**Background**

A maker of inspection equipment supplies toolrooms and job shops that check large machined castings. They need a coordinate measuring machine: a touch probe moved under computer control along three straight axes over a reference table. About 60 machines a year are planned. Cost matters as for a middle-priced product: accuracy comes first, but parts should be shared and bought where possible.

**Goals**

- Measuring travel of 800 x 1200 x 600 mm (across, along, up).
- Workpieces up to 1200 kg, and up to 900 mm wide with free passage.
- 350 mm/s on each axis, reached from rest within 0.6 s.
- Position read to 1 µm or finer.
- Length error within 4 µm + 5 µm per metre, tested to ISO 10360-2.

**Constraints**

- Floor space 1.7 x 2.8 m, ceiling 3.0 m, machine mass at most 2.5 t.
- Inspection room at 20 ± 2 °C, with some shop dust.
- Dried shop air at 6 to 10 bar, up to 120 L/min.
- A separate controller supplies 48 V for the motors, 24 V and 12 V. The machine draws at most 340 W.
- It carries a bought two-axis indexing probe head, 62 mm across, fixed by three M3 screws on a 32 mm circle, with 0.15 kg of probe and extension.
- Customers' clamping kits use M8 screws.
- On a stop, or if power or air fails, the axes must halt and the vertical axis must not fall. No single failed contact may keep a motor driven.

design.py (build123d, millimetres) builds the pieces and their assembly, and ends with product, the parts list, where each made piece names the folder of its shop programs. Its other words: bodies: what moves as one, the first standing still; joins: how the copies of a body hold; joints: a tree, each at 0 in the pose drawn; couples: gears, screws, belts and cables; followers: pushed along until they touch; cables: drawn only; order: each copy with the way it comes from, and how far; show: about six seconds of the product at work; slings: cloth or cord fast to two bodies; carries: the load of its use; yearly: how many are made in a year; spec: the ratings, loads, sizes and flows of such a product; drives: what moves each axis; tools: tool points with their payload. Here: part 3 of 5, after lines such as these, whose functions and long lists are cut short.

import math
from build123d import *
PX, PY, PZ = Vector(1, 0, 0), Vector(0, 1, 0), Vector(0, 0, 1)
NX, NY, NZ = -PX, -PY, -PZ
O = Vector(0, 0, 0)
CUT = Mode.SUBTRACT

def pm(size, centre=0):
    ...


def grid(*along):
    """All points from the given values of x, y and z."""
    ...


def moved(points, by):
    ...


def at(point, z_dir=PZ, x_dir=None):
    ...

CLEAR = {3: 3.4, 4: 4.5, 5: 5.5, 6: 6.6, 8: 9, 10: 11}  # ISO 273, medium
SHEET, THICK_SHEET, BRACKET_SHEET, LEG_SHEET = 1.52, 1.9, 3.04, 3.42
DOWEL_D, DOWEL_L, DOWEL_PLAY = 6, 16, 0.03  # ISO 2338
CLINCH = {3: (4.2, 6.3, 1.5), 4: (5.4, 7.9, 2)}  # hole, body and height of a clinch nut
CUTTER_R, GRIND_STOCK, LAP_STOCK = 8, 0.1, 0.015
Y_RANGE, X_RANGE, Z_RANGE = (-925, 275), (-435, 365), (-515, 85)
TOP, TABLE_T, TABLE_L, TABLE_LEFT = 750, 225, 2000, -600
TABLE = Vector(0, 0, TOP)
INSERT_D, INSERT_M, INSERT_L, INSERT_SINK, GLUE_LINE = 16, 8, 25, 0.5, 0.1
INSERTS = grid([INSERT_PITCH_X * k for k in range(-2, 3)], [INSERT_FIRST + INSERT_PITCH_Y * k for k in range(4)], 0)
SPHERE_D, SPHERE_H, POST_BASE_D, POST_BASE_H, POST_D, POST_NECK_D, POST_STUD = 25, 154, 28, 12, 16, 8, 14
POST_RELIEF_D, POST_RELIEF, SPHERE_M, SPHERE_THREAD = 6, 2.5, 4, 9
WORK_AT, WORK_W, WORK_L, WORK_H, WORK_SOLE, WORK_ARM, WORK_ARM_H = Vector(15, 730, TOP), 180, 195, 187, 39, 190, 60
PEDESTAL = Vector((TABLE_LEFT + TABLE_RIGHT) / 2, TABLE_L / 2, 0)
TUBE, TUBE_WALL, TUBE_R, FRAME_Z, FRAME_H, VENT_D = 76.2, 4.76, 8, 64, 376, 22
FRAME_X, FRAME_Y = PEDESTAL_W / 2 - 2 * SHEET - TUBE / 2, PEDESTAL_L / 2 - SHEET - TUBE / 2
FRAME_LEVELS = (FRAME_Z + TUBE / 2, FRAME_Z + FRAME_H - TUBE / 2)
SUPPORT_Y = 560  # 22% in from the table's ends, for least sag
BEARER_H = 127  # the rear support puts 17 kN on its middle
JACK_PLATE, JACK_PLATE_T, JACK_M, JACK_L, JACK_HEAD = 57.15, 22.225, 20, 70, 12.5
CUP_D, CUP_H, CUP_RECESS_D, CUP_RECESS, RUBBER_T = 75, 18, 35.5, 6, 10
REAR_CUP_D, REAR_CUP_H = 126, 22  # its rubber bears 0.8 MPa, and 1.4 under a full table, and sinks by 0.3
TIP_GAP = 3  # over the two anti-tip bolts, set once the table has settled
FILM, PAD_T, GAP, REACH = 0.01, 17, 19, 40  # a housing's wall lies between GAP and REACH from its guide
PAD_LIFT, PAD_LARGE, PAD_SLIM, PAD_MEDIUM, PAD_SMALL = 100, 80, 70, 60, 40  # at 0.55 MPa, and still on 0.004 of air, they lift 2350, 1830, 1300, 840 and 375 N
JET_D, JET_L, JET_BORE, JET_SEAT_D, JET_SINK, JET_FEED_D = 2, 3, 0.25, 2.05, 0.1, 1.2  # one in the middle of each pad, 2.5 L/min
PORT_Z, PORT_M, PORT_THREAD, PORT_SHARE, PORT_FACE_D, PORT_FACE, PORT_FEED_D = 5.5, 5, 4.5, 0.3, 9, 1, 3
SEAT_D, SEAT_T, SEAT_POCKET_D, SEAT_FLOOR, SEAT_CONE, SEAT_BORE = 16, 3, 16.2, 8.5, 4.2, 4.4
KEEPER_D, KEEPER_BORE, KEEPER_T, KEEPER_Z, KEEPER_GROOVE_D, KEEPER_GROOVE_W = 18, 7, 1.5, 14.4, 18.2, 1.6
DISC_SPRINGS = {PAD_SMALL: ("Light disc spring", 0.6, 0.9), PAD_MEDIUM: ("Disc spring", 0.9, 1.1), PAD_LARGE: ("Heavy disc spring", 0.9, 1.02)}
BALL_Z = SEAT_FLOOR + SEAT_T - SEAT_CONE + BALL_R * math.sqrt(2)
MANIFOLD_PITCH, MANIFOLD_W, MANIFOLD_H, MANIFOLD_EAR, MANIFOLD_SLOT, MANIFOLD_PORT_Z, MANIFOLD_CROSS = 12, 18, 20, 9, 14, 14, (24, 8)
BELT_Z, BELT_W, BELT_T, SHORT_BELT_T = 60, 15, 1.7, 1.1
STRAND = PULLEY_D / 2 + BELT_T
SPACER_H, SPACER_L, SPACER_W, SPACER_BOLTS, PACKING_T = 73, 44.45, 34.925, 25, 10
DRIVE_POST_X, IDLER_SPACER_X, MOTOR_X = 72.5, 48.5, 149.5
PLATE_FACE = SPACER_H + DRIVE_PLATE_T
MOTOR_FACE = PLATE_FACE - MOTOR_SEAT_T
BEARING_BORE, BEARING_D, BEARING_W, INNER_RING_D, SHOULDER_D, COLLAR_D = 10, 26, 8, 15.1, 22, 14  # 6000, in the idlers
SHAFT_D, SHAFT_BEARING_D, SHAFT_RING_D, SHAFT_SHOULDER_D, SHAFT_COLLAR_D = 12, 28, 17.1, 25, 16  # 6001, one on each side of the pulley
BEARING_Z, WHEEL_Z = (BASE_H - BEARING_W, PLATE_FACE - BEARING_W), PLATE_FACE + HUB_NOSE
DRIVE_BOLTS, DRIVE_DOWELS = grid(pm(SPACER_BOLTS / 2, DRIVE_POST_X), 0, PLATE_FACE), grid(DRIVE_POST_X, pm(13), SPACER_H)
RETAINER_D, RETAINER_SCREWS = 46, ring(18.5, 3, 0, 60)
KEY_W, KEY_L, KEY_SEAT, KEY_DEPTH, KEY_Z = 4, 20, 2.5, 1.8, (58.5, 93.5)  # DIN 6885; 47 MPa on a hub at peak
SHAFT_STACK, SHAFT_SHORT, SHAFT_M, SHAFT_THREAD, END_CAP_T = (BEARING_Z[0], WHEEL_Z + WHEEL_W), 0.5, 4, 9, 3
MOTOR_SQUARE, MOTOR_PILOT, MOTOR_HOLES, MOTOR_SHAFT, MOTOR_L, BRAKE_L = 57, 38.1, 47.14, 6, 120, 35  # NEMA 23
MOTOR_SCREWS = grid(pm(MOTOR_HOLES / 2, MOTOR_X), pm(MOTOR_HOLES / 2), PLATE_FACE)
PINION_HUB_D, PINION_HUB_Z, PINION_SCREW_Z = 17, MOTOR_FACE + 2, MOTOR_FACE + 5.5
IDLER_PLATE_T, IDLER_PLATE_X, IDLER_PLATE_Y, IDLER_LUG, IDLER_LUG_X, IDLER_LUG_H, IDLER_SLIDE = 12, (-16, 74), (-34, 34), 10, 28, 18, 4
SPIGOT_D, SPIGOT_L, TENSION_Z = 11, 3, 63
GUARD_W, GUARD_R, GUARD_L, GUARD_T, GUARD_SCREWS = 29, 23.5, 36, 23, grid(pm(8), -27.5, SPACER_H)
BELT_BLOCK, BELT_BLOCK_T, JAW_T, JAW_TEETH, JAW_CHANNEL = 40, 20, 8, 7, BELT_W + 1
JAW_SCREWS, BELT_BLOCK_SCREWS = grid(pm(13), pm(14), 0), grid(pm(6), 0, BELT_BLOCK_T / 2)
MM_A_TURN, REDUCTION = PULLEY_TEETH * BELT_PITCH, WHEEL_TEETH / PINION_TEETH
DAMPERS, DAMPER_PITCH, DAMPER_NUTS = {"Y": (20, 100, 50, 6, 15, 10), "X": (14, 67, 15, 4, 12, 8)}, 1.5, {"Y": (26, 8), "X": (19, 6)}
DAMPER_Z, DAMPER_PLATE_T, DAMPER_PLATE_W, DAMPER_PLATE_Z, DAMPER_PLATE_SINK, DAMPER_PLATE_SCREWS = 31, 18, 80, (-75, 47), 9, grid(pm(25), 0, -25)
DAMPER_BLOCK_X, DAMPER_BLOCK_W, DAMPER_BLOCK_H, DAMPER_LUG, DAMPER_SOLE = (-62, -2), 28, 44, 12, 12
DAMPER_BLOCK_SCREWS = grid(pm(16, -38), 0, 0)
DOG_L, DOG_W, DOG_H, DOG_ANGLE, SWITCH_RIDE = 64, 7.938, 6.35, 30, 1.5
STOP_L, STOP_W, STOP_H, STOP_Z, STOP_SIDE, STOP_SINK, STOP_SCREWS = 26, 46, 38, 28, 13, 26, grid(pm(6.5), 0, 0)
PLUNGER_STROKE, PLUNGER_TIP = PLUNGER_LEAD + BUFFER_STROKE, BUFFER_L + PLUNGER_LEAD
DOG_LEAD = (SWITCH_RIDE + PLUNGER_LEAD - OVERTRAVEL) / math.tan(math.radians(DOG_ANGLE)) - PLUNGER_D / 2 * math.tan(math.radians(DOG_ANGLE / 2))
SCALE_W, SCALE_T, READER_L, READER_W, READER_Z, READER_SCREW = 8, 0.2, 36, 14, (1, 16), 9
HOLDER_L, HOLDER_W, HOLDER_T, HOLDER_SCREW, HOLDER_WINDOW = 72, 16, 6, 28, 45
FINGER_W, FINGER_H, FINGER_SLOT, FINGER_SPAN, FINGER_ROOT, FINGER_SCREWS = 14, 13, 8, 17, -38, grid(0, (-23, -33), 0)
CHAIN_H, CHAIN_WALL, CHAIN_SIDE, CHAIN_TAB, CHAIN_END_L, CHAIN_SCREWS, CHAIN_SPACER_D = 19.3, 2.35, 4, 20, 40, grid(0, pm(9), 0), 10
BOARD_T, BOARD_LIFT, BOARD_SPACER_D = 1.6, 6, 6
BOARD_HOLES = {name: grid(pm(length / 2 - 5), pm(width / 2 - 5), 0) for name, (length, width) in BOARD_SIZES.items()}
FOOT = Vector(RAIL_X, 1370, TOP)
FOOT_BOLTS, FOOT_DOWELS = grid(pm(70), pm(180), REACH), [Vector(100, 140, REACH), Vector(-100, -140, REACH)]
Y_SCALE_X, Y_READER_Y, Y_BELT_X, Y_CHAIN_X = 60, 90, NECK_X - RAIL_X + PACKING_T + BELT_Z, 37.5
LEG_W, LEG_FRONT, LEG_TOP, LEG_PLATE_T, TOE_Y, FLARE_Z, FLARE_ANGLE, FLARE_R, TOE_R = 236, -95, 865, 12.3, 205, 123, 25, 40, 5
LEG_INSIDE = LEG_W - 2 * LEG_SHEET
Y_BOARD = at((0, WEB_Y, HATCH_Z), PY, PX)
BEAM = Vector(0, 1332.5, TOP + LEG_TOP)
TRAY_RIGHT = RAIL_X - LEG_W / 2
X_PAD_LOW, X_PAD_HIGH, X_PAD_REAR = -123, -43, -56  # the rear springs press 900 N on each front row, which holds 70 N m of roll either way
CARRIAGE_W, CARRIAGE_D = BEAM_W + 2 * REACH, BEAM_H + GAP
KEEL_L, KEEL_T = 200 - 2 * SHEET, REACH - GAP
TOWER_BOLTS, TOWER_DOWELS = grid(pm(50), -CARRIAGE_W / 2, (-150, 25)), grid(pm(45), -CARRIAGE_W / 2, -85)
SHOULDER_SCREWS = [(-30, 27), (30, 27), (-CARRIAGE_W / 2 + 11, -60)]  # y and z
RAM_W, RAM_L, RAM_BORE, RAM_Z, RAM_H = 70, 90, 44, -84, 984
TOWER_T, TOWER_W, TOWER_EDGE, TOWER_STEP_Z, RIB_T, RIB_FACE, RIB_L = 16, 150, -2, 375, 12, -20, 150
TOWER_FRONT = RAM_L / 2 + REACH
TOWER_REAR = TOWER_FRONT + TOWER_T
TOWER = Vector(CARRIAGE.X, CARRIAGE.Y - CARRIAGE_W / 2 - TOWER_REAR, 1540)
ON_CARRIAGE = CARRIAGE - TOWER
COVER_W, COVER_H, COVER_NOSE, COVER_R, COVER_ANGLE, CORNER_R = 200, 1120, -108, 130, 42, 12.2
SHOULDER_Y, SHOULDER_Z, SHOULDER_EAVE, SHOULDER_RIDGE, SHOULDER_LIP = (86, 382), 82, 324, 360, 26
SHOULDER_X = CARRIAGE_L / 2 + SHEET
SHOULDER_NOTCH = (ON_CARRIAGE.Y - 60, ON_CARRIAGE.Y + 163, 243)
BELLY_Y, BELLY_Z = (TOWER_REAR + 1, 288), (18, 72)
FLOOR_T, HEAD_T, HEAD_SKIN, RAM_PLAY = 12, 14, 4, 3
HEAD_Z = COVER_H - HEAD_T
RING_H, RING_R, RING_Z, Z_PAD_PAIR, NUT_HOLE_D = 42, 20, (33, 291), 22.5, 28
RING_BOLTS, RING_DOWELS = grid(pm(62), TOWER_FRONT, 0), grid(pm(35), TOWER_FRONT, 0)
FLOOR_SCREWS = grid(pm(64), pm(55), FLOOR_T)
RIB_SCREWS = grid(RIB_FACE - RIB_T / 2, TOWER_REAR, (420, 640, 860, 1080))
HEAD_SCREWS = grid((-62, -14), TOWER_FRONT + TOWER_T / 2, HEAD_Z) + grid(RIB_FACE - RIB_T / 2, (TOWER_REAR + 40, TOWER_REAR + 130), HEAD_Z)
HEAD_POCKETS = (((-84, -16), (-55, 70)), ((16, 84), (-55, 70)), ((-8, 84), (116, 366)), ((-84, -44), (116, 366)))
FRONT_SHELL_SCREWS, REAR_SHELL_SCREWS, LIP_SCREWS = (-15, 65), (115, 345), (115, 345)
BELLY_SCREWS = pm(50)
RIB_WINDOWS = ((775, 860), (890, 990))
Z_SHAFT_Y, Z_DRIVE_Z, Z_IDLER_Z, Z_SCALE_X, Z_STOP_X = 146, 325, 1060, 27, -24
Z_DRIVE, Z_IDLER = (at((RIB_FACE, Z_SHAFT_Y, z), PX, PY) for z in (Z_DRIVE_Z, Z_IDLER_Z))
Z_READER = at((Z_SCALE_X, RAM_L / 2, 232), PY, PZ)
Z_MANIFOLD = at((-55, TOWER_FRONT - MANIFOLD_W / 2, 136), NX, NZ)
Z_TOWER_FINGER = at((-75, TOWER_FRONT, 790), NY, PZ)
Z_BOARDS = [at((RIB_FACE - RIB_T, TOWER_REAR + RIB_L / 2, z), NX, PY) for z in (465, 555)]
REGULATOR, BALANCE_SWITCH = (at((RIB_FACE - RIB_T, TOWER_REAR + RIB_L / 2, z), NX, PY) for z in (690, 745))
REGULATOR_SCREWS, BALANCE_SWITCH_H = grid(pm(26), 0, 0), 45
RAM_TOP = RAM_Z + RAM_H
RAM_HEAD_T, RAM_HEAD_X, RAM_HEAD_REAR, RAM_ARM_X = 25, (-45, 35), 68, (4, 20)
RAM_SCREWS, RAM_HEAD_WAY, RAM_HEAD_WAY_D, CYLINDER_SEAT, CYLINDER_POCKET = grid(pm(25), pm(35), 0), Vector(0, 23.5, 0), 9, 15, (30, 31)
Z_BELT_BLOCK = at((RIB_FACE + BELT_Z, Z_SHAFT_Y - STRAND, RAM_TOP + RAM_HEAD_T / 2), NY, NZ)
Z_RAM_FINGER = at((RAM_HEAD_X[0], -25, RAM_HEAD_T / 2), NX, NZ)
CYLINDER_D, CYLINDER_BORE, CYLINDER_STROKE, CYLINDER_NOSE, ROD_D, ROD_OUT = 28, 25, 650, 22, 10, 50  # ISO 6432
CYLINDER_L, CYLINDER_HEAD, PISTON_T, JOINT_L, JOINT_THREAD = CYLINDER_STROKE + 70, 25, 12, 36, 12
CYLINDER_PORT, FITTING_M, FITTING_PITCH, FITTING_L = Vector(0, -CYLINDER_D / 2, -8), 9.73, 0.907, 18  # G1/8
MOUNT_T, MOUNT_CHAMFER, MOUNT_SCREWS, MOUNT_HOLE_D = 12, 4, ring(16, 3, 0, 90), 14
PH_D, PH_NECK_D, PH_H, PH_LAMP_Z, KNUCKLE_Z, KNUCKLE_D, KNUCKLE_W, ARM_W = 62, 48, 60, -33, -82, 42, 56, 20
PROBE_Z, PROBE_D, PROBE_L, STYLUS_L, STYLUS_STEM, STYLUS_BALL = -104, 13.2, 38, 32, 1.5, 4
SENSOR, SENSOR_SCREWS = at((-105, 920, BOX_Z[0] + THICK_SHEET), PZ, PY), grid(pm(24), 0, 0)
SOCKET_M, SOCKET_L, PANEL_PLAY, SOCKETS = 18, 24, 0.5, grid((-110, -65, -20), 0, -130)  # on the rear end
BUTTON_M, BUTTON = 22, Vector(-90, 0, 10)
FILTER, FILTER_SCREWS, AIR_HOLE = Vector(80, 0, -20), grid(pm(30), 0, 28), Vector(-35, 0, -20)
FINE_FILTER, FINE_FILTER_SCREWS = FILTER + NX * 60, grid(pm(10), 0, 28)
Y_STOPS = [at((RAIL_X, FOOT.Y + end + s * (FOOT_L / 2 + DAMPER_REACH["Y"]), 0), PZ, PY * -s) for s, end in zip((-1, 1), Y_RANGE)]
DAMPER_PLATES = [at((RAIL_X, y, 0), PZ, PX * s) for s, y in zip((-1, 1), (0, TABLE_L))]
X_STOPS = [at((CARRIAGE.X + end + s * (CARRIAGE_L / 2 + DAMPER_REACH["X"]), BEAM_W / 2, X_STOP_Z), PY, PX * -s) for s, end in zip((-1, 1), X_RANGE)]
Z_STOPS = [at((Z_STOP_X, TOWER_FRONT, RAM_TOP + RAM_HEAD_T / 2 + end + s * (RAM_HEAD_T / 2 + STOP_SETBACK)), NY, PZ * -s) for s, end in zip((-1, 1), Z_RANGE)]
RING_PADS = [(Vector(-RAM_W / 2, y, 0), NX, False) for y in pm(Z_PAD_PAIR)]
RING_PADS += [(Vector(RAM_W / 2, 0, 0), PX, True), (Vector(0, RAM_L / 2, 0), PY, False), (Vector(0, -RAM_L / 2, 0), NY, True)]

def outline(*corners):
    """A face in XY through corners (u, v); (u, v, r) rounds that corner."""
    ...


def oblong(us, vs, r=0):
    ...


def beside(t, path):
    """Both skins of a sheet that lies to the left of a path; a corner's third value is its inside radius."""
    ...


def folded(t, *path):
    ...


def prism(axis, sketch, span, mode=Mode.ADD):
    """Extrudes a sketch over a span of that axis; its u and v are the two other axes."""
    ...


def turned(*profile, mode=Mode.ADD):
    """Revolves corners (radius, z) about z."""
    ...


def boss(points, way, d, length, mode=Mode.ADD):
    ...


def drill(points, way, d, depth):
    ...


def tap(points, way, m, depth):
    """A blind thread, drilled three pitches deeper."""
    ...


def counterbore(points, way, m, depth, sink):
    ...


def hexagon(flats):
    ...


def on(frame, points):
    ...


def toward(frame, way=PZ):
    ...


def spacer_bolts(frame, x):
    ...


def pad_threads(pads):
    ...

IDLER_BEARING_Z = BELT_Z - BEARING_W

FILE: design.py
def make_tower():
    half, front, rear = TOWER_W / 2, PY * TOWER_FRONT, PY * TOWER_T
    with BuildPart() as tower:
        prism("y", outline((-half, FLOOR_T), (half, FLOOR_T), (half, RING_Z[1] + RING_H / 2, 4), (TOWER_EDGE, TOWER_STEP_Z, 20), (TOWER_EDGE, HEAD_Z), (-half, HEAD_Z)), (TOWER_FRONT, TOWER_REAR))
        for z in RING_Z:
            counterbore(moved(RING_BOLTS, rear + PZ * z), NY, 8, TOWER_T, 9)
            drill(moved(RING_DOWELS, PZ * z), PY, DOWEL_D + DOWEL_PLAY, TOWER_T)
        drill([front + PZ * z for z in (*RING_Z, ON_CARRIAGE.Z + X_PAD_HIGH)], PY, NUT_HOLE_D, TOWER_T)
        counterbore(moved(TOWER_BOLTS, ON_CARRIAGE - rear), PY, 8, TOWER_T, 9)
        drill(moved(TOWER_DOWELS, ON_CARRIAGE), NY, DOWEL_D + DOWEL_PLAY, TOWER_T)
        counterbore(moved(RIB_SCREWS, -rear), PY, 6, TOWER_T, 7)
        drill([p for stop in Z_STOPS for p in on(stop, STOP_SCREWS)], PY, 5, TOWER_T)
        drill(on(Z_READER, grid(pm(HOLDER_SCREW), 0, REACH)) + on(Z_TOWER_FINGER, FINGER_SCREWS), PY, 4, TOWER_T)
        drill(on(Z_MANIFOLD, grid(pm(MANIFOLD_CROSS[0]), -MANIFOLD_W / 2, MANIFOLD_CROSS[1])), PY, 4, TOWER_T)
        tap(HEAD_SCREWS[:2], NZ, 6, 16)
    return tower.part


def make_tower_rib():
    rear, span = TOWER_REAR + RIB_L, (RIB_FACE - RIB_T, RIB_FACE)
    with BuildPart() as rib:
        prism("x", oblong((TOWER_REAR, rear), (ON_CARRIAGE.Z + REACH, HEAD_Z)), span)
        for window in RIB_WINDOWS:
            prism("x", oblong((TOWER_REAR + 30, rear - 25), window, 15), span, CUT)
        drill(spacer_bolts(Z_DRIVE, DRIVE_POST_X) + spacer_bolts(Z_IDLER, IDLER_SPACER_X), NX, 8, RIB_T)
        drill([p for board in Z_BOARDS for p in on(board, BOARD_HOLES["Scale board"])], PX, 3, RIB_T)
        drill(on(REGULATOR, REGULATOR_SCREWS) + on(BALANCE_SWITCH, REGULATOR_SCREWS), PX, 4, RIB_T)
        tap(RIB_SCREWS, PY, 6, 18)
        tap(HEAD_SCREWS[2:], NZ, 6, 16)
    return rib.part


def make_ram_ring():
    x, y = RAM_W / 2 + REACH, RAM_L / 2 + REACH
    with BuildPart() as collar:
        prism("z", outline((-x, -y, RING_R), (x, -y, RING_R), (x, y), (-x, y)), pm(RING_H / 2))
        prism("z", oblong(pm(RAM_W / 2 + GAP), pm(RAM_L / 2 + GAP), 10), pm(RING_H / 2), CUT)
        pad_threads([(PAD_SMALL, *pad) for pad in RING_PADS])
        tap(RING_BOLTS, NY, 8, 20)
        drill(RING_DOWELS, NY, DOWEL_D, 10)
        tap(moved(FLOOR_SCREWS, NZ * (FLOOR_T + RING_H / 2)), PZ, 5, 10)
    return collar.part


def shell_line(rear):
    """The outside of the ram cover's front, from a rear edge on the left to that on the right."""
    half, angle = COVER_W / 2, math.radians(COVER_ANGLE)
    vertex = COVER_NOSE - COVER_R * (1 / math.cos(angle) - 1)
    corner = vertex + half * math.tan(angle)
    return [(-half, rear), (-half, corner, CORNER_R), (0, vertex, COVER_R - SHEET), (half, corner, CORNER_R), (half, rear)]


def make_cover_floor():
    with BuildPart() as floor:
        prism("z", outline(*beside(SHEET, shell_line(TOWER_REAR))[1]), (0, FLOOR_T))
        prism("z", oblong(pm(RAM_W / 2 + RAM_PLAY), pm(RAM_L / 2 + RAM_PLAY), 7), (0, FLOOR_T), CUT)
        counterbore(moved(FLOOR_SCREWS, NZ * FLOOR_T), PZ, 5, FLOOR_T, 6)
        for s in (-1, 1):
            tap(grid(s * (COVER_W / 2 - SHEET), FRONT_SHELL_SCREWS, FLOOR_T / 2), PX * -s, 4, 10)
    return floor.part

def make_tower_head():
    inside, rear = COVER_W / 2 - SHEET, SHOULDER_Y[1] - SHEET
    with BuildPart() as head:
        prism("z", outline(*beside(SHEET, shell_line(rear))[1][1:-1], (inside, rear, CORNER_R), (-inside, rear, CORNER_R)), (HEAD_Z, COVER_H))
        for pocket in HEAD_POCKETS:
            prism("z", oblong(*pocket, CUTTER_R), (HEAD_Z, COVER_H - HEAD_SKIN), CUT)
        counterbore([PZ * COVER_H], NZ, 8, HEAD_T, 8.5)
        drill(grid(RIB_FACE + TENSION_Z, Z_SHAFT_Y + IDLER_SPACER_X, COVER_H), NZ, CLEAR[6], HEAD_SKIN)  # for the key of the belt's jack screw
        counterbore(moved(HEAD_SCREWS, PZ * HEAD_T), NZ, 6, HEAD_T, 7)
        for s in (-1, 1):
            tap(grid(s * inside, FRONT_SHELL_SCREWS + REAR_SHELL_SCREWS, HEAD_Z + HEAD_T / 2), PX * -s, 4, 10)
    return head.part


def make_front_shell():
    half = COVER_W / 2
    with BuildPart() as shell:
        prism("z", folded(SHEET, *shell_line(TOWER_REAR)), (0, COVER_H))
        prism("x", oblong((SHOULDER_Y[0], TOWER_REAR), (SHOULDER_Z, COVER_H)), pm(half), CUT)
        drill(grid(-half, FRONT_SHELL_SCREWS, (FLOOR_T / 2, HEAD_Z + HEAD_T / 2)), PX, CLEAR[4], COVER_W)
    return shell.part


LIP_SCREW_Z = SHOULDER_RIDGE + 17


def make_rear_shell():
    half, (front, rear) = COVER_W / 2, SHOULDER_Y
    tongue = half - CORNER_R - SHEET - 2
    with BuildPart() as shell:
        prism("z", folded(SHEET, (half, front), (half, rear, CORNER_R), (-half, rear, CORNER_R), (-half, front)), (SHOULDER_RIDGE + 3, COVER_H))
        prism("y", oblong(pm(tongue), (SHOULDER_Z, COVER_H)), (rear - SHEET, rear))
        drill(grid(-half, REAR_SHELL_SCREWS, HEAD_Z + HEAD_T / 2), PX, CLEAR[4], COVER_W)
        drill(grid(-half, LIP_SCREWS, LIP_SCREW_Z), PX, CLEAR[3], COVER_W)
    return shell.part


def shoulder(side):
    (front, rear), end, half, bend = SHOULDER_Y, side * SHOULDER_X, COVER_W / 2, 2 * SHEET + 0.5
    slope = (SHOULDER_RIDGE - SHOULDER_EAVE) / (SHOULDER_X - half)
    roof = lambda x: SHOULDER_EAVE + slope * (SHOULDER_X - x)
    lip = side * (half - SHEET)
    with BuildPart() as cover:
        prism("z", folded(SHEET, *[(side * half, front), (end, front), (end, rear), (side * half, rear)][::side]), (SHOULDER_Z, SHOULDER_EAVE - bend))
        prism("y", folded(SHEET, *[(end, SHOULDER_Z), (end, SHOULDER_EAVE), (lip, roof(half - SHEET)), (lip, SHOULDER_RIDGE + SHOULDER_LIP)][::side]), (front + bend, rear - bend - CORNER_R))
        gable = SHOULDER_X - bend - 0.5
        for span, x in (((front, front + SHEET), half), ((rear - SHEET, rear), half - CORNER_R - SHEET - 1.5)):
            prism("y", outline((side * gable, SHOULDER_Z), (side * gable, roof(gable)), (side * half, SHOULDER_RIDGE), *[(side * x, SHOULDER_RIDGE)][:x < half], (side * x, SHOULDER_Z)), span)
        prism("x", outline((SHOULDER_NOTCH[0], 0), (SHOULDER_NOTCH[1], 0), (SHOULDER_NOTCH[1], SHOULDER_NOTCH[2], 5), (SHOULDER_NOTCH[0], SHOULDER_NOTCH[2], 5)), (end, end - side * SHEET), CUT)
        drill([Vector(end, y, z) + ON_CARRIAGE for y, z in SHOULDER_SCREWS], PX * -side, CLEAR[4], SHEET)
        drill(grid(lip, LIP_SCREWS, LIP_SCREW_Z), PX * -side, CLINCH[3][0], SHEET)
    return cover.part


def make_left_shoulder():
    return shoulder(-1)


def make_right_shoulder():
    return shoulder(1)


BELLY_SCREW_AT = grid(0, BELLY_SCREWS, -CARRIAGE_D - KEEL_T / 2)


def make_belly():
    half, (low, high) = COVER_W / 2, BELLY_Z
    with BuildPart() as belly:
        prism("y", folded(SHEET, (-half, high), (-half, low), (half, low), (half, high)), BELLY_Y)
        drill(moved(BELLY_SCREW_AT, ON_CARRIAGE + NX * half), PX, CLEAR[4], COVER_W)
    return belly.part


# ---------------------------------------------------------------- ram and probe head
def make_ram_head():
    (left, right), (arm_left, arm_right), front = RAM_HEAD_X, RAM_ARM_X, -RAM_L / 2
    tip = Z_SHAFT_Y - STRAND - 1
    with BuildPart() as head:
        prism("z", outline((left, front, 3), (right, front, 3), (right, RAM_HEAD_REAR, 3), (arm_right, RAM_HEAD_REAR, CUTTER_R), (arm_right, tip), (arm_left, tip),
                           (arm_left, RAM_HEAD_REAR, CUTTER_R), (left, RAM_HEAD_REAR, 3)), (0, RAM_HEAD_T))
        prism("z", oblong(pm(CYLINDER_POCKET[0] / 2), (front - CUTTER_R, CYLINDER_POCKET[1]), CUTTER_R), (0, CYLINDER_SEAT), CUT)
        drill([O], PZ, CYLINDER_NOSE + PANEL_PLAY, RAM_HEAD_T)
        drill([RAM_HEAD_WAY], PZ, RAM_HEAD_WAY_D, RAM_HEAD_T)
        counterbore(moved(RAM_SCREWS, PZ * RAM_HEAD_T), NZ, 6, RAM_HEAD_T, 7)
        drill(moved(on(Z_BELT_BLOCK, moved(BELT_BLOCK_SCREWS, NY * BELT_BLOCK / 2)), NZ * RAM_TOP), NX, 5, arm_right - arm_left)
        tap(on(Z_RAM_FINGER, FINGER_SCREWS), PX, 4, 9)
    return head.part


def make_head_mount():
    with BuildPart() as mount:
        prism("z", oblong(pm(RAM_W / 2), pm(RAM_L / 2), 5), (0, MOUNT_T))
        chamfer(mount.edges().group_by(Axis.Z)[0], MOUNT_CHAMFER)
        counterbore(RAM_SCREWS, PZ, 5, MOUNT_T, 6)
        drill(MOUNT_SCREWS, PZ, CLEAR[3], MOUNT_T)
        drill([O], PZ, MOUNT_HOLE_D, MOUNT_T)
    return mount.part


def make_cylinder():  # fed on the rod's side; its lower port stays open
    with BuildPart() as barrel:
        boss([O], NZ, CYLINDER_D, CYLINDER_L)
        boss([O], PZ, CYLINDER_NOSE, CYLINDER_NOSE)
        drill([NZ * CYLINDER_HEAD], NZ, CYLINDER_BORE, CYLINDER_STROKE + PISTON_T)
        drill([CYLINDER_PORT, CYLINDER_PORT + NZ * (CYLINDER_L - 16)], PY, FITTING_M, 7)
        drill([PZ * CYLINDER_NOSE], NZ, ROD_D + 0.1, 50)
    return barrel.part


ROD_END = HEAD_Z - JOINT_L + JOINT_THREAD - RAM_TOP - CYLINDER_SEAT
PISTON_Z = ROD_END - ROD_OUT - CYLINDER_STROKE - CYLINDER_HEAD


def make_piston_rod():
    with BuildPart() as rod:
        boss([PZ * PISTON_Z], PZ, ROD_D, ROD_END - PISTON_Z)
        boss([PZ * PISTON_Z], NZ, CYLINDER_BORE - 0.1, PISTON_T)
    return rod.part


def make_floating_joint():
    with BuildPart() as joint:
        turned((0, 0), (12, 0), (12, -20), (8.5, -23), (8.5, -JOINT_L), (0, -JOINT_L))
        drill([O], NZ, 8, 13)
        drill([NZ * JOINT_L], PZ, ROD_D, JOINT_THREAD)
    return joint.part


def make_air_fitting():
    with BuildPart() as fitting:
        turned((0, -5), (FITTING_M / 2, -5), (FITTING_M / 2, 0), (6, 0), (6, FITTING_L), (0, FITTING_L))
        prism("z", hexagon(13), (0, 5))
        drill([NZ * 5], PZ, 4, FITTING_L)
        drill([PZ * FITTING_L], NZ, 6, 14)
    return fitting.part


def make_head_body():
    r, neck = PH_D / 2, PH_NECK_D / 2
    with BuildPart() as body:
        turned((0, 0), (neck, 0), (neck, -5), (r, -14, 6), (r, -PH_H + 8, 8), (neck + 1, -PH_H + 3), (neck + 1, -PH_H), (0, -PH_H))
        drill([NZ * PH_H], PZ, 30.04, 20)
        drill(MOUNT_SCREWS, NZ, 3, 8)
        drill(grid(0, -r, PH_LAMP_Z), PY, 12, 3)
    return body.part


def make_head_lamp():
    with BuildPart() as lamp:
        turned((0, 0), (6, 0), (6, 4, 2.5), (0, 4))
    return lamp.part


def make_head_swivel():
    r = KNUCKLE_D / 2
    with BuildPart() as swivel:
        prism("x", outline((-r + 4, -PH_H - 0.05), (-r, KNUCKLE_Z), (-r, KNUCKLE_Z - r, r), (r, KNUCKLE_Z - r, r), (r, KNUCKLE_Z), (r - 4, -PH_H - 0.05)), pm(KNUCKLE_W / 2))
        turned((0, -PH_H), (PH_NECK_D / 2, -PH_H), (KNUCKLE_W / 2 + 2, KNUCKLE_Z + 8, 10), (KNUCKLE_W / 2 + 2, KNUCKLE_Z - r + 8, 8), (KNUCKLE_W / 2 - 6, KNUCKLE_Z - r), (0, KNUCKLE_Z - r), mode=Mode.INTERSECT)
        prism("x", oblong(pm(r + 1), (KNUCKLE_Z - r - 1, -PH_H - 2)), pm(ARM_W / 2 + 0.05), CUT)
        boss([NZ * (PH_H + 1)], PZ, 30, 20)
        drill(grid(-ARM_W / 2 - 8, 0, KNUCKLE_Z), PX, 12.04, ARM_W + 16)
    return swivel.part


def make_head_arm():
    with BuildPart() as arm:
        boss(grid(-ARM_W / 2, 0, KNUCKLE_Z), PX, KNUCKLE_D - 3, ARM_W)
        boss(grid(-ARM_W / 2 - 7, 0, KNUCKLE_Z), PX, 12, ARM_W + 14)
        boss([PZ * PROBE_Z], PZ, 15, 8)
        drill([PZ * PROBE_Z], PZ, 8, 7)
    return arm.part


def make_probe():
    r = PROBE_D / 2
    with BuildPart() as probe:
        turned((0, 5), (4, 5), (4, 0), (r, 0), (r, -17), (r - 0.6, -17), (r - 0.6, -18), (r, -18), (r, -PROBE_L + 4), (3, -PROBE_L), (0, -PROBE_L))
        drill([NZ * PROBE_L], PZ, 2, 4)
    return probe.part


def make_stylus():
    with BuildPart() as stylus:
        turned((0, 3), (1, 3), (1, 0), (1.5, 0), (1.5, -7), (STYLUS_STEM / 2, -10), (STYLUS_STEM / 2, -STYLUS_L), (0, -STYLUS_L))
    return stylus.part


def make_stylus_ball():
    with BuildPart() as ball:
        Sphere(STYLUS_BALL / 2)
        drill([O], PZ, STYLUS_STEM + 0.04, STYLUS_BALL)
    return ball.part


# ---------------------------------------------------------------- on the table
SPHERE_SEAT = SPHERE_H - 11


def make_sphere_post():
    stud, relief = INSERT_M / 2, POST_RELIEF_D / 2
    with BuildPart() as post:
        turned((0, -POST_STUD), (stud - 1, -POST_STUD), (stud, 1 - POST_STUD), (stud, -POST_RELIEF), (relief, -POST_RELIEF), (relief, 0), (POST_BASE_D / 2, 0), (POST_BASE_D / 2, POST_BASE_H - 2),
               (POST_D / 2, POST_BASE_H + 4), (POST_D / 2, 95), (POST_NECK_D / 2, 125), (POST_NECK_D / 2, SPHERE_SEAT), (0, SPHERE_SEAT))
        tap([PZ * SPHERE_SEAT], NZ, SPHERE_M, SPHERE_THREAD)
    return post.part


def make_reference_sphere():
    seat = SPHERE_SEAT - SPHERE_H
    with BuildPart() as sphere:
        Sphere(SPHERE_D / 2)
        drill([PZ * seat], NZ, SPHERE_D, 5)
        boss([PZ * seat], NZ, SPHERE_M, 7)
    return sphere.part


RACK_H, RACK_L = 118, 170


def make_rack_stand():
    with BuildPart() as stand:
        turned((0, -12), (4, -12), (4, 0), (25, 0), (25, 24, 4), (13, 30), (8, 75), (8, RACK_H), (0, RACK_H))
        prism("y", oblong((-32, 20), (RACK_H, RACK_H + 16), 3), pm(RACK_L / 2))
    return stand.part


def make_rack_ports():
    low = RACK_H + 16
    with BuildPart() as ports:
        prism("y", outline((-24, low), (24, low), (24, low + 24, 6), (-24, low + 24, 10)), pm(RACK_L / 2))
        for k in range(-2, 3):
            prism("y", oblong((-24, 8), (low + 3, low + 24)), pm(1, k * RACK_L / 6), CUT)
    return ports.part


def make_workpiece():
    half, arm = WORK_W / 2, WORK_H - WORK_ARM_H
    with BuildPart() as work:
        prism("z", oblong(pm(half), pm(WORK_L / 2), 4), (0, WORK_SOLE))
        prism("y", outline((-half + 10, WORK_SOLE), (half - 10, WORK_SOLE), (half - 10, arm, 25), (half + 20, arm), (half + 20, WORK_H), (-half + 10, WORK_H, 8)), pm(WORK_L / 2 - 10))
        boss(grid(half, 20 - WORK_L / 2 + WORK_ARM_H / 2, arm + WORK_ARM_H / 2), PX, WORK_ARM_H - 2, WORK_ARM - half)
        drill(grid(WORK_ARM, 20 - WORK_L / 2 + WORK_ARM_H / 2, arm + WORK_ARM_H / 2), NX, 32, WORK_ARM)
        drill(grid((-25, 35), -WORK_L / 2, 16), PY, 14, 40)
    return work.part


# ---------------------------------------------------------------- air and electric units
def socket(*keys):
    """Keyways at these angles keep each plug to its own socket."""
    with BuildPart() as shell:
        turned((0, -SOCKET_L), (SOCKET_M / 2, -SOCKET_L), (SOCKET_M / 2, 0), (11, 0), (11, 2), (7, 2), (7, -10), (0, -10))
        for angle in keys:
            prism("z", Rot(0, 0, angle) * oblong((6, 8), pm(1)), (-6, 2), CUT)
    return shell.part


def make_motor_socket():
    return socket(0)


def make_signal_socket():
    return socket(-15, 15)


def make_head_socket():
    return socket(-30, 30)


def make_stop_button():
    with BuildPart() as button:
        turned((0, -35), (BUTTON_M / 2, -35), (BUTTON_M / 2, 0), (15, 0), (15, 8), (9, 8), (9, 16), (20, 16), (20, 28, 8), (0, 28))
    return button.part


def make_filter_regulator():
    """Its bracket lies on y = 0."""
    with BuildPart() as unit:
        prism("y", oblong(pm(37), (18, 38), 3), (0, 3))
        prism("z", oblong(pm(20), (0, 46), 4), (-20, 20))
        boss(grid(0, 25, 20), PZ, 28, 45)
        boss(grid(0, 25, -20), NZ, 36, 70)
        boss(grid(0, 46, 0), PY, 34, 12)
        boss(grid(-30, 25, 0), PX, 14, 90)
        boss(grid(26, 25, 0), PX, 22, 22)  # the sleeve of the shut-off valve
        drill(grid(-30, 25, 0), PX, 6, 90)
        drill(grid(60, 25, 0), NX, 8, 18)
        drill(FILTER_SCREWS, PY, CLEAR[4], 3)
    return unit.part


def make_fine_filter():
    """Couples to the regulator's outlet; its bracket lies on y = 0."""
    with BuildPart() as unit:
        prism("y", oblong(pm(17), (18, 38), 3), (0, 3))
        prism("z", oblong(pm(20), (0, 46), 4), (-20, 20))
        boss(grid(0, 25, -20), NZ, 36, 70)
        boss(grid(-30, 25, 0), PX, 14, 60)
        drill(grid(-30, 25, 0), PX, 6, 60)
        drill(FINE_FILTER_SCREWS, PY, CLEAR[4], 3)
    return unit.part


def air_unit(screws, height):
    half = screws[1].X
    with BuildPart() as unit:
        prism("z", oblong(pm(half + 6), pm(17), 4), (0, 4))
        prism("z", oblong(pm(half - 8), pm(17), 3), (4, 34))
        boss([PZ * 34], PZ, 26, height - 34)
        drill(grid(0, -17, 19), PY, 6, 34)
        drill(screws, PZ, CLEAR[4], 4)
    return unit.part


def make_pressure_switch():
    return air_unit(SENSOR_SCREWS, 75)


def make_balance_regulator():
    return air_unit(REGULATOR_SCREWS, 60)


def make_balance_switch():
    return air_unit(REGULATOR_SCREWS, BALANCE_SWITCH_H)


def make_levelling_foot():
    with BuildPart() as foot:
        turned((0, 0), (40, 0), (40, 8), (16, 20), (JACK_M / 2, 20), (JACK_M / 2, 90), (0, 90))
    return foot.part


# ---------------------------------------------------------------- standard parts
CAP_HEAD = {3: 5.5, 4: 7, 5: 8.5, 6: 10, 8: 13, 10: 16}  # ISO 4762
CAP_KEY = {3: 2.5, 4: 3, 5: 4, 6: 5, 8: 6, 10: 8}
BUTTON_HEAD = {3: (5.7, 1.65, 2), 4: (7.6, 2.2, 2.5), 5: (9.5, 2.75, 3), 6: (10.5, 3.3, 4)}  # ISO 7380


def shank(m, length):
    return [(0, -length), (m / 2 - 0.4, -length), (m / 2, -length + 0.4), (m / 2, 0)]


def make_cap_screw(m, length):
    r = CAP_HEAD[m] / 2
    with BuildPart() as screw:
        turned(*shank(m, length), (r, 0), (r, 0.9 * m), (r - 0.1 * m, m), (0, m))
        prism("z", hexagon(CAP_KEY[m]), (0.45 * m, m), CUT)
    return screw.part


def make_button_screw(m, length):
    d, h, key = BUTTON_HEAD[m]
    with BuildPart() as screw:
        turned(*shank(m, length), (d / 2, 0), (d / 2, 0.15 * h), (0.45 * d, 0.4 * h), (0.62 * key, h), (0, h))
        prism("z", hexagon(key), (0.35 * h, h), CUT)
    return screw.part


def make_set_screw(m, length):
    with BuildPart() as screw:
        turned(*shank(m, length), (0, 0))
        prism("z", hexagon(m / 2), (-m / 2, 0), CUT)
    return screw.part


def make_jack_bolt():
    with BuildPart() as bolt:
        turned(*shank(JACK_M, JACK_L), (0, 0))
        prism("z", hexagon(30), (0, JACK_HEAD))
    return bolt.part


def make_nut(m, flats, height):
    with BuildPart() as nut:
        prism("z", hexagon(flats), (0, height))
        drill([O], PZ, m, height)
    return nut.part


def make_clinch_nut(m):
    hole, body, height = CLINCH[m]
    with BuildPart() as nut:
        turned((m / 2, -0.9), (hole / 2, -0.9), (hole / 2, 0), (body / 2, 0), (body / 2, height), (m / 2, height))
    return nut.part


def make_dowel():
    r = DOWEL_D / 2
    with BuildPart() as dowel:
        turned((0, 0), (r - 0.6, 0), (r, 0.6), (r, DOWEL_L - 0.6), (r - 0.6, DOWEL_L), (0, DOWEL_L))
    return dowel.part


def make_inner_ring(bore, d):
    with BuildPart() as race:
        turned((bore / 2, 0, 0.3), (d / 2, 0), (d / 2, BEARING_W), (bore / 2, BEARING_W, 0.3))
    return race.part


def make_outer_ring(inner_d, d):
    with BuildPart() as race:
        turned((inner_d / 2 + 0.02, 0), (d / 2, 0, 0.3), (d / 2, BEARING_W, 0.3), (inner_d / 2 + 0.02, BEARING_W))
    return race.part


# ---------------------------------------------------------------- where each copy stands, and the order in which they go together
places, bodies, joins, joints, couples, followers, drives = {}, {"base": []}, [], [], [], [], []


def put(piece, body, *locations):
    """Adds copies of a piece to a body, and gives their names."""
    names = []
    for location in locations:
        places.setdefault(piece, []).append(location if isinstance(location, Location) else Pos(location))
        names.append(f"{piece}-{len(places[piece])}")
    bodies.setdefault(body, []).extend(names)
    return names


def step(names, way=None, travel=60):
    return {"put": names} if way is None else {"put": names, "from": list(way), "travel": travel}


def group(name, steps, way, travel):
    return [{"group": name, "steps": steps}, step(["@" + name], way, travel)]


def join(names, others, how):
    joins.extend([a, b, how] for a in names for b in others)


def screws(kind, m, length, body, frame, points, way, lift=0, travel=12):
    """Screws that go in along way, with their heads bearing on these points of the frame, or so far short of them."""
    frame = frame if isinstance(frame, Location) else Pos(frame)
    names = put(f"{kind} screw M{m}x{length}", body, *[frame * at(p - way * lift, -way) for p in points])
    return step(names, toward(frame, -way), length + travel)


def dowels(body, datum, points, way, into):
    names = put("Dowel", body, *[at(datum + p + way * 9, -way) for p in points])
    join(names, into, "press")
    return step(names, -way, 30)


def clinch(m, body, frame, points, out, t, sheet):
    """Clinch nuts behind these points of a sheet, for screws that go in along out."""
    names = put(f"Clinch nut M{m}", body, *[frame * at(p + out * t, out) for p in points])
    join(names, sheet, "press")
    return step(names, toward(frame, out), 10)


def air_bearings(body, datum, pads, along, travel):
    """Each pad gets its jet, barb, seat and keeper, and is snapped onto the ball of its screw. The sprung ones are backed off until the guide is in."""
    steps = []
    for d, point, out, tube, sprung in pads:
        spring, _, lift = DISC_SPRINGS[d] if sprung else (None, 0, 0)
        frame = at(datum + point + out * FILM, out, tube)
        steps.append(step(put("Pad screw", body, frame * Pos(0, 0, BALL_Z + lift)), out))
        steps.append(step(put("Thin nut M12x1", body, frame * Pos(0, 0, REACH - FILM)), out, 30))
        pad, jet = put(f"Air pad {d}", body, frame), put("Jet", body, frame * Pos(0, 0, JET_SINK))
        join(jet, pad, "glue")  # retaining compound, which also seals it
        aside = [step(pad), step(jet, -out, 10), step(put("Barb", body, frame * at((d / 2 - PORT_FACE, 0, PORT_Z), PX, PY)), tube, 20)]
        if sprung:
            aside.append(step(put(spring, body, frame * Pos(0, 0, SEAT_FLOOR)), out, 20))
        aside += [step(put("Ball seat", body, frame * Pos(0, 0, SEAT_FLOOR + lift)), out, 20), step(put("Keeper", body, frame * Pos(0, 0, KEEPER_Z)), out, 10)]
        path = [list(out * -travel)] if along is None else [list(out * -10), list((along if along.dot(point) >= 0 else -along) * travel)]
        steps += [{"group": pad[0].lower(), "steps": aside}, {"put": ["@" + pad[0].lower()], "path": path}]
    return steps


def reader(axis, body, frame, way):
    aside = [step(put("Reader holder", body, frame)), step(put("Read head", body, frame), toward(frame, NZ), 30),
             screws("Cap", 3, 25, body, frame, grid(pm(READER_SCREW), 0, REACH - 3.5), NZ)]
    face = REACH if way.Z < 0 else REACH - HOLDER_T
    return group(f"{axis} reader", aside, toward(frame, -way), 60) + [screws("Button", 4, 12, body, frame, grid(pm(HOLDER_SCREW), 0, face), way)]


def scale_on(axis, body, frame, granite):
    tape = put(f"{axis} scale", body, frame)
    join(tape, granite, "glue")
    return step(tape, toward(frame), 10)


def plunger(name, body, seat, stroke, moving, against):
    joints.append({"name": name, "type": "slide", "on": body, "moves": name, "at": list(seat.position), "axis": list(toward(seat)), "range": [-stroke, 0]})
    followers.append({"joint": name, "between": moving + [against], "toward": 1})
    return moving


def limit_switch(name, body, seat, against):
    """At the end of its range the axis has pressed the plunger by 1; the switch opens at 2, just before the damper or buffer is met."""
    return put("Limit switch", body, seat) + plunger(name, body, seat, PLUNGER_STROKE, put("Switch plunger", name, seat), against)


def riding_switches(axis, body, datum, points, out, along, travel, guide_body, granite):
    """The steps for two switches that ride on the axis, and those for their dogs on the guide."""
    switches, dogs = [], []
    for s, end, side, point in zip((-1, 1), travel, ("low", "high"), moved(points, datum)):
        dog = put("Limit dog", guide_body, at(point + along * (end - s * DOG_LEAD), out, along * s))
        join(dog, [granite], "glue")  # two-part epoxy
        dogs.append(step(dog, out, 10))
        switches += [step(limit_switch(f"{axis} {side} switch", body, at(point + out * (SWITCH_RIDE + PLUNGER_TIP), -out, along), dog[0]), out),
                     step(put("Thin nut M12x1", body, at(point + out * REACH, out, along)), out, 30)]
    return switches, dogs


def damper(axis, side, body, frame, against):
    name, seat = f"{axis} {side} damper", frame * at(PZ * DAMPER_Z, PX, PY)
    return put(f"{axis} damper", body, seat) + plunger(name, body, seat, DAMPERS[axis][2], put(f"{axis} damper rod", name, seat), against)


def y_dampers():
    steps = []
    for side, stop, place, face in zip(("low", "high"), Y_STOPS, DAMPER_PLATES, (0, DAMPER_PLATE_T)):
        frame = Pos(TABLE) * place
        aside = [step(put("Damper plate", "base", frame)), step(damper("Y", side, "base", Pos(TABLE) * stop, "Foot-1"), PY, 130),
                 step(put("Y damper nut", "base", at(on(frame, grid(0, face, DAMPER_Z))[0], PY, PX)), PY, 160)]
        steps += [*group(f"Y {side} damper", aside, toward(frame, PY), 160), screws("Cap", 8, 25, "base", frame, DAMPER_PLATE_SCREWS, NY, DAMPER_PLATE_T - DAMPER_PLATE_SINK)]
    return steps


def x_dampers():
    steps = []
    for side, stop in zip(("low", "high"), X_STOPS):
        frame = Pos(BEAM) * stop
        steps += [step(put("Damper block", "bridge", frame), PY, 30), screws("Cap", 6, 25, "bridge", frame, DAMPER_BLOCK_SCREWS, NZ, DAMPER_SOLE),
                  step(damper("X", side, "bridge", frame, "Carriage-1"), toward(frame, PX), 80),
                  step(put("X damper nut", "bridge", frame * at((DAMPER_BLOCK_X[1] - DAMPER_LUG, 0, DAMPER_Z), NX, PY)), toward(frame, NX))]
    return steps


def z_stop(side, place):
    body, frame = "carriage", Pos(TOWER) * place
    front, seat = toward(frame, PX), frame * at((STOP_L / 2, STOP_SIDE, STOP_Z), PX)
    aside = [step(put("Stop block", body, frame)), step(put("Buffer", body, frame * at((STOP_L / 2, -STOP_SIDE, STOP_Z), PX)), front, 30),
             step(limit_switch(f"Z {side} switch", body, seat, "Ram head-1"), front), step(put("Thin nut M12x1", body, frame * at((-STOP_L / 2, STOP_SIDE, STOP_Z), NX, PY)), -front, 20)]
    return group(f"Z {side} stop", aside, toward(frame), 30) + [screws("Cap", 5, 25, body, frame, moved(STOP_SCREWS, PZ * (STOP_H - STOP_SINK)), NZ)]


def grommet(body, point, out, wall):
    name = put("Grommet", body, at(point, out))
    join(name, [wall], "press")
    return step(name, out, 15)


def finger(body, frame):
    return [step(put("Cable finger", body, frame), toward(frame), 20), screws("Button", 4, 20, body, frame, moved(FINGER_SCREWS, PZ * FINGER_H), NZ)]


def chain_end(axis, body, frame, length=8):
    return [step(put(f"{axis} chain end", body, frame), toward(frame), 30), screws("Button", 4, length, body, frame, CHAIN_SCREWS, NZ, CHAIN_WALL)]


def board(piece, body, frame):
    holes = BOARD_HOLES[piece]
    return [step(put("Board spacer", body, *[frame * Pos(p) for p in holes]), toward(frame), 20), step(put(piece, body, frame * Pos(0, 0, BOARD_LIFT)), toward(frame), 30),
            screws("Button", 3, 12, body, frame, moved(holes, PZ * (BOARD_LIFT + BOARD_T)), NZ)]


def hinge(name, body, point, axis):
    joints.append({"name": name, "type": "hinge", "on": body, "moves": name, "at": list(point), "axis": list(axis)})


def bearings(kind, frame, heights, inner_body, outer_body):
    return [put(f"{kind} inner ring", inner_body, frame * Pos(0, 0, z)) + put(f"{kind} outer ring", outer_body, frame * Pos(0, 0, z)) for z in heights]


def packing(axis, frame, x):
    """The step for it, which only Y has, and the length of the bolts that pass."""
    return ([step(put("Packing", "base", frame * Pos(x, 0, 0)), toward(frame), 30)], 100 + PACKING_T) if axis == "Y" else ([], 100)


def nip_guard(body, frame):
    return [step(put("Nip guard", body, frame), toward(frame, NY), 30), screws("Cap", 4, 30, body, frame, GUARD_SCREWS, PZ, GUARD_T)]


def belt_drive(axis, body, frame, motor, travel, guarded=False):
    """Motor, 6 to 1 belt stage and shaft on their plate; the long belt is hung on the pulley before the shaft goes into the base."""
    up, shaft, rotor, seat = toward(frame), f"{axis} shaft", f"{axis} rotor", frame * Pos(MOTOR_X, 0, 0)
    base, plate = put("Drive base", body, frame), put("Drive plate", body, frame)
    spindle, pulley, wheel = (put(piece, shaft, frame) for piece in ("Drive shaft", "Drive pulley", "Drive wheel"))
    inboard, outboard = bearings("Shaft", frame, BEARING_Z, shaft, body)
    stator, armature, pinion = put(motor, body, seat * Pos(0, 0, MOTOR_FACE)), put(motor + " rotor", rotor, seat * Pos(0, 0, MOTOR_FACE)), put("Pinion", rotor, seat)
    belt, (packed, bolt) = put("Reduction belt", body, frame), packing(axis, frame, DRIVE_POST_X)
    join([inboard[0], outboard[0]], spindle, "press")
    key = lambda z: step(put("Key", shaft, frame * Pos(SHAFT_D / 2 - KEY_SEAT, 0, z)), toward(frame, PX), 40)
    cap = lambda z, out: [step(put("Shaft cap", shaft, frame * at(PZ * z, out)), toward(frame, out), 10), screws("Button", SHAFT_M, 10, shaft, frame, [PZ * z], -out, END_CAP_T)]
    grubs = [screws("Set", 4, 6, rotor, seat, [out * r + PZ * PINION_SCREW_Z], -out, 6) for out, r in ((PX, MOTOR_SHAFT / 2 - 0.5), (PY, MOTOR_SHAFT / 2))]
    unit = [step(plate), step(outboard, up, 30), step(spindle, -up), key(KEY_Z[1]), step(put("Bearing retainer", body, frame * Pos(0, 0, PLATE_FACE)), up, 30),
            screws("Button", 3, 8, body, frame, moved(RETAINER_SCREWS, PZ * PLATE_FACE), NZ, THICK_SHEET), step(wheel, up, 30), *cap(SHAFT_STACK[1], PZ),
            key(KEY_Z[0]), step(pulley, -up, 40), step(inboard, -up, 20), *cap(SHAFT_STACK[0], NZ),
            *group(f"{axis} motor", [step(stator + armature), step(pinion, up, 30), *grubs], -up, 40),
            step(put("Washer M4", body, *[frame * Pos(p) for p in MOTOR_SCREWS]), up, 10), screws("Button", 4, 14, body, frame, MOTOR_SCREWS, NZ, 0.8), {"put": belt, "in_place": "wound"}]
    unit += nip_guard(body, frame * Rot(0, 0, 180)) if guarded else []
    hinge(shaft, body, on(frame, [PZ * BELT_Z])[0], up)
    hinge(rotor, body, on(seat, [PZ * MOTOR_FACE])[0], up)
    couples.append({"follows": rotor, "drive": shaft, "ratio": REDUCTION, "between": pinion + wheel, "belt": belt[0]})
    drives.append({"joint": axis, "by": stator + armature, "rated": 127, "peak": 380, "speed": 350, "brake": motor == "Brake motor"})
    return pulley, [*packed, *group(f"{axis} drive base", [step(base), dowels(body, O, on(frame, DRIVE_DOWELS), -up, base)], up, 30), *group(f"{axis} drive", unit, up, travel),
                    screws("Cap", 8, bolt, body, frame, DRIVE_BOLTS, NZ)]

def idler(axis, body, frame, guarded=False):
    up, name, out, face = toward(frame), f"{axis} idler", toward(frame, PY), SPACER_H + IDLER_PLATE_T
    plate, axle, roller = put("Idler plate", body, frame), put("Idler axle", body, frame), put("Idler roller", name, frame)
    rings, (packed, bolt) = bearings("Bearing", frame, (IDLER_BEARING_Z, BELT_Z), body, name), packing(axis, frame, IDLER_SPACER_X)
    join([pair[1] for pair in rings], roller, "glue")  # retaining compound; the cap clamps the inner rings
    bolts = grid(pm(SPACER_BOLTS / 2, IDLER_SPACER_X), 0, face)
    unit = [step(plate), step(axle, -up, 30), *group(f"{axis} roller", [step(roller), *[step(pair, -up, 30) for pair in rings[::-1]]], -up, 30),
            step(put("Axle cap", body, frame * Pos(0, 0, IDLER_BEARING_Z - END_CAP_T)), -up, 10), screws("Cap", 6, 35, body, frame, [PZ * IDLER_BEARING_Z], PZ, END_CAP_T),
            screws("Set", 6, 25, body, frame, grid(IDLER_SPACER_X, SPACER_W / 2, TENSION_Z), NY, 25),
            step(put("Thin nut M6", body, frame * at((IDLER_SPACER_X, IDLER_PLATE_Y[1], TENSION_Z), PY)), out, 20)]
    unit += nip_guard(body, frame) if guarded else []
    hinge(name, body, on(frame, [PZ * BELT_Z])[0], up)
    return roller, [*packed, step(put("Spacer block", body, frame * Pos(IDLER_SPACER_X, 0, 0)), up, 30), *group(f"{axis} idler", unit, up, 60),
                    step(put("Washer M8", body, *[frame * Pos(p) for p in bolts]), up, 10), screws("Cap", 8, bolt, body, frame, bolts, NZ, 1.6)]


def belt_clamp(body, frame, length, lift):
    block = put("Belt block", body, frame)
    return block, [step(put("Belt jaw", body, frame * Pos(0, 0, -BELT_T)), toward(frame, NZ), 12), screws("Cap", 4, length, body, frame, moved(JAW_SCREWS, PZ * BELT_BLOCK_T), NZ, lift)]


def lay_belt(axis, body, ends, side, pulley, roller, block, hand):
    a, b = (on(frame, [PZ * BELT_Z])[0] for frame in ends)
    belt = put(f"{axis} belt", body, at((a + b) / 2, side, (b - a).normalized()))
    couples.insert(0, {"follows": f"{axis} shaft", "drive": axis, "ratio": hand * 360 / MM_A_TURN, "between": pulley + block, "belt": belt[0]})
    couples.append({"follows": f"{axis} idler", "drive": f"{axis} shaft", "ratio": 1, "between": roller + pulley, "belt": belt[0]})
    return {"put": belt, "in_place": "wound"}  # an endless belt, laid on slack and then tensioned to 200 N a strand


def pedestal():
    def tube(piece, point, along, vent):
        return put(piece, "base", at(PEDESTAL + point, along, vent))
    posts = [tube("Post", Vector(s * FRAME_X, t * FRAME_Y, FRAME_Z + FRAME_H / 2), PZ, PX * s) for s in (-1, 1) for t in (-1, 1)]
    longs = [[tube("Long rail", Vector(s * FRAME_X, 0, z), PY, way) for z, way in zip(FRAME_LEVELS, (NZ, PZ))] for s in (-1, 1)]
    crosses = [[tube("Cross rail", Vector(0, t * FRAME_Y, z), PX, NZ) for z in FRAME_LEVELS] for t in (-1, 1)]
    top, low = FRAME_Z + FRAME_H, FRAME_Z - JACK_PLATE_T
    middle = tube("Bearer", Vector(0, SUPPORT_Y, top - BEARER_H / 2), PX, PZ)
    feet, supports, props = grid(pm(FRAME_X), pm(SUPPORT_Y), 0), grid(pm(FRAME_X), -SUPPORT_Y, 0) + grid(0, SUPPORT_Y, 0), grid(pm(FRAME_X), SUPPORT_Y, 0)
    under, over = put("Jack plate", "base", *moved(feet, PEDESTAL + PZ * low)), put("Jack plate", "base", *moved(supports + props, PEDESTAL + PZ * top))
    for k in range(2):
        join(posts[2 * k] + posts[2 * k + 1], longs[k][0] + longs[k][1], "weld")  # MIG fillets
        join(posts[k] + posts[k + 2], crosses[k][0] + crosses[k][1], "weld")
        join(under[2 * k:2 * k + 2], longs[k][0], "weld")
        join([over[k], over[3 + k]] + middle, longs[k][1], "weld")
    join([over[2]], middle, "weld")
    seat = TOP - TABLE_T - RUBBER_T
    front, rear = moved(supports[:2], PEDESTAL + PZ * seat), supports[2] + PEDESTAL + PZ * seat
    heads = moved(front, NZ * (CUP_H - CUP_RECESS)) + [rear + NZ * (REAR_CUP_H - CUP_RECESS)] + moved(props, PEDESTAL + PZ * (TOP - TABLE_T - TIP_GAP))
    return [step(posts[0]), step(longs[0][0] + longs[0][1], PY), step(posts[1], PY), step(crosses[0][0] + crosses[0][1] + crosses[1][0] + crosses[1][1] + middle, PX),
            step(posts[2] + posts[3], PX, 100), step(longs[1][0] + longs[1][1], PX, 100), step(under, NZ, 30), step(over, PZ, 30),
            *[s for k, p in enumerate(moved(feet, PEDESTAL)) for s in group(f"foot {k + 1}", [step(put("Levelling foot", "base", p)), step(put("Nut M20", "base", p + PZ * (low - 18)), PZ, 80)], NZ, 80)],
            step(put("Nut M20", "base", *moved(supports + props, PEDESTAL + PZ * (top + JACK_PLATE_T))), PZ, 30),
            step(put("Jack bolt", "base", *moved(heads, NZ * JACK_HEAD)), PZ, 90),
            step(put("Support cup", "base", *front) + put("Rear cup", "base", rear), PZ, 30), step(put("Support pad", "base", *front) + put("Rear pad", "base", rear), PZ, 30)]


def table():
    stone, inserts = put("Table", "base", TABLE), put("Table insert", "base", *moved(INSERTS, TABLE + NZ * INSERT_SINK))
    join(inserts, stone, "glue")  # two-part epoxy
    for k, (cup, pad) in enumerate((("Support cup-1", "Support pad-1"), ("Support cup-2", "Support pad-2"), ("Rear cup-1", "Rear pad-1")), 1):
        join([pad], [cup], "glue")
        join([cup], [f"Jack bolt-{k}"], "rests")
        join(stone, [pad], "rests")
    middle = FOOT + Vector(Y_SCALE_X, Y_READER_Y + sum(Y_RANGE) / 2, 0)
    return [step(stone, PZ, 300), step(inserts, PZ, 40), scale_on("Y", "base", at(middle, PZ, PY), stone)]


def wide_leg():
    sole, top = put("Leg sole", "bridge", FOOT), put("Leg top", "bridge", FOOT + PZ * LEG_TOP)
    inner, outer = put("Leg inner side", "bridge", FOOT + NX * LEG_W / 2), put("Leg outer side", "bridge", FOOT + PX * LEG_INSIDE / 2)
    front, rear, web = put("Leg front", "bridge", FOOT), put("Leg rear", "bridge", FOOT), put("Leg web", "bridge", FOOT + Y_BOARD.position)
    join(inner + outer, sole + top + front + rear + web, "weld")  # MIG; the outer seams are ground flush
    join(front + rear, sole + top, "weld")
    edging = put("Edging", "bridge", BEAM + PX * TRAY_RIGHT)
    join(edging, inner, "press")
    return [step(sole), step(inner, NX), step(outer, PX), step(top, PZ), step(web, PY, 200), step(front, NY, 130), step(rear, PY, 130), step(edging, PX, 15),
            dowels("bridge", FOOT, FOOT_DOWELS, PZ, sole), *board("Scale board", "bridge", Pos(FOOT) * Y_BOARD)]
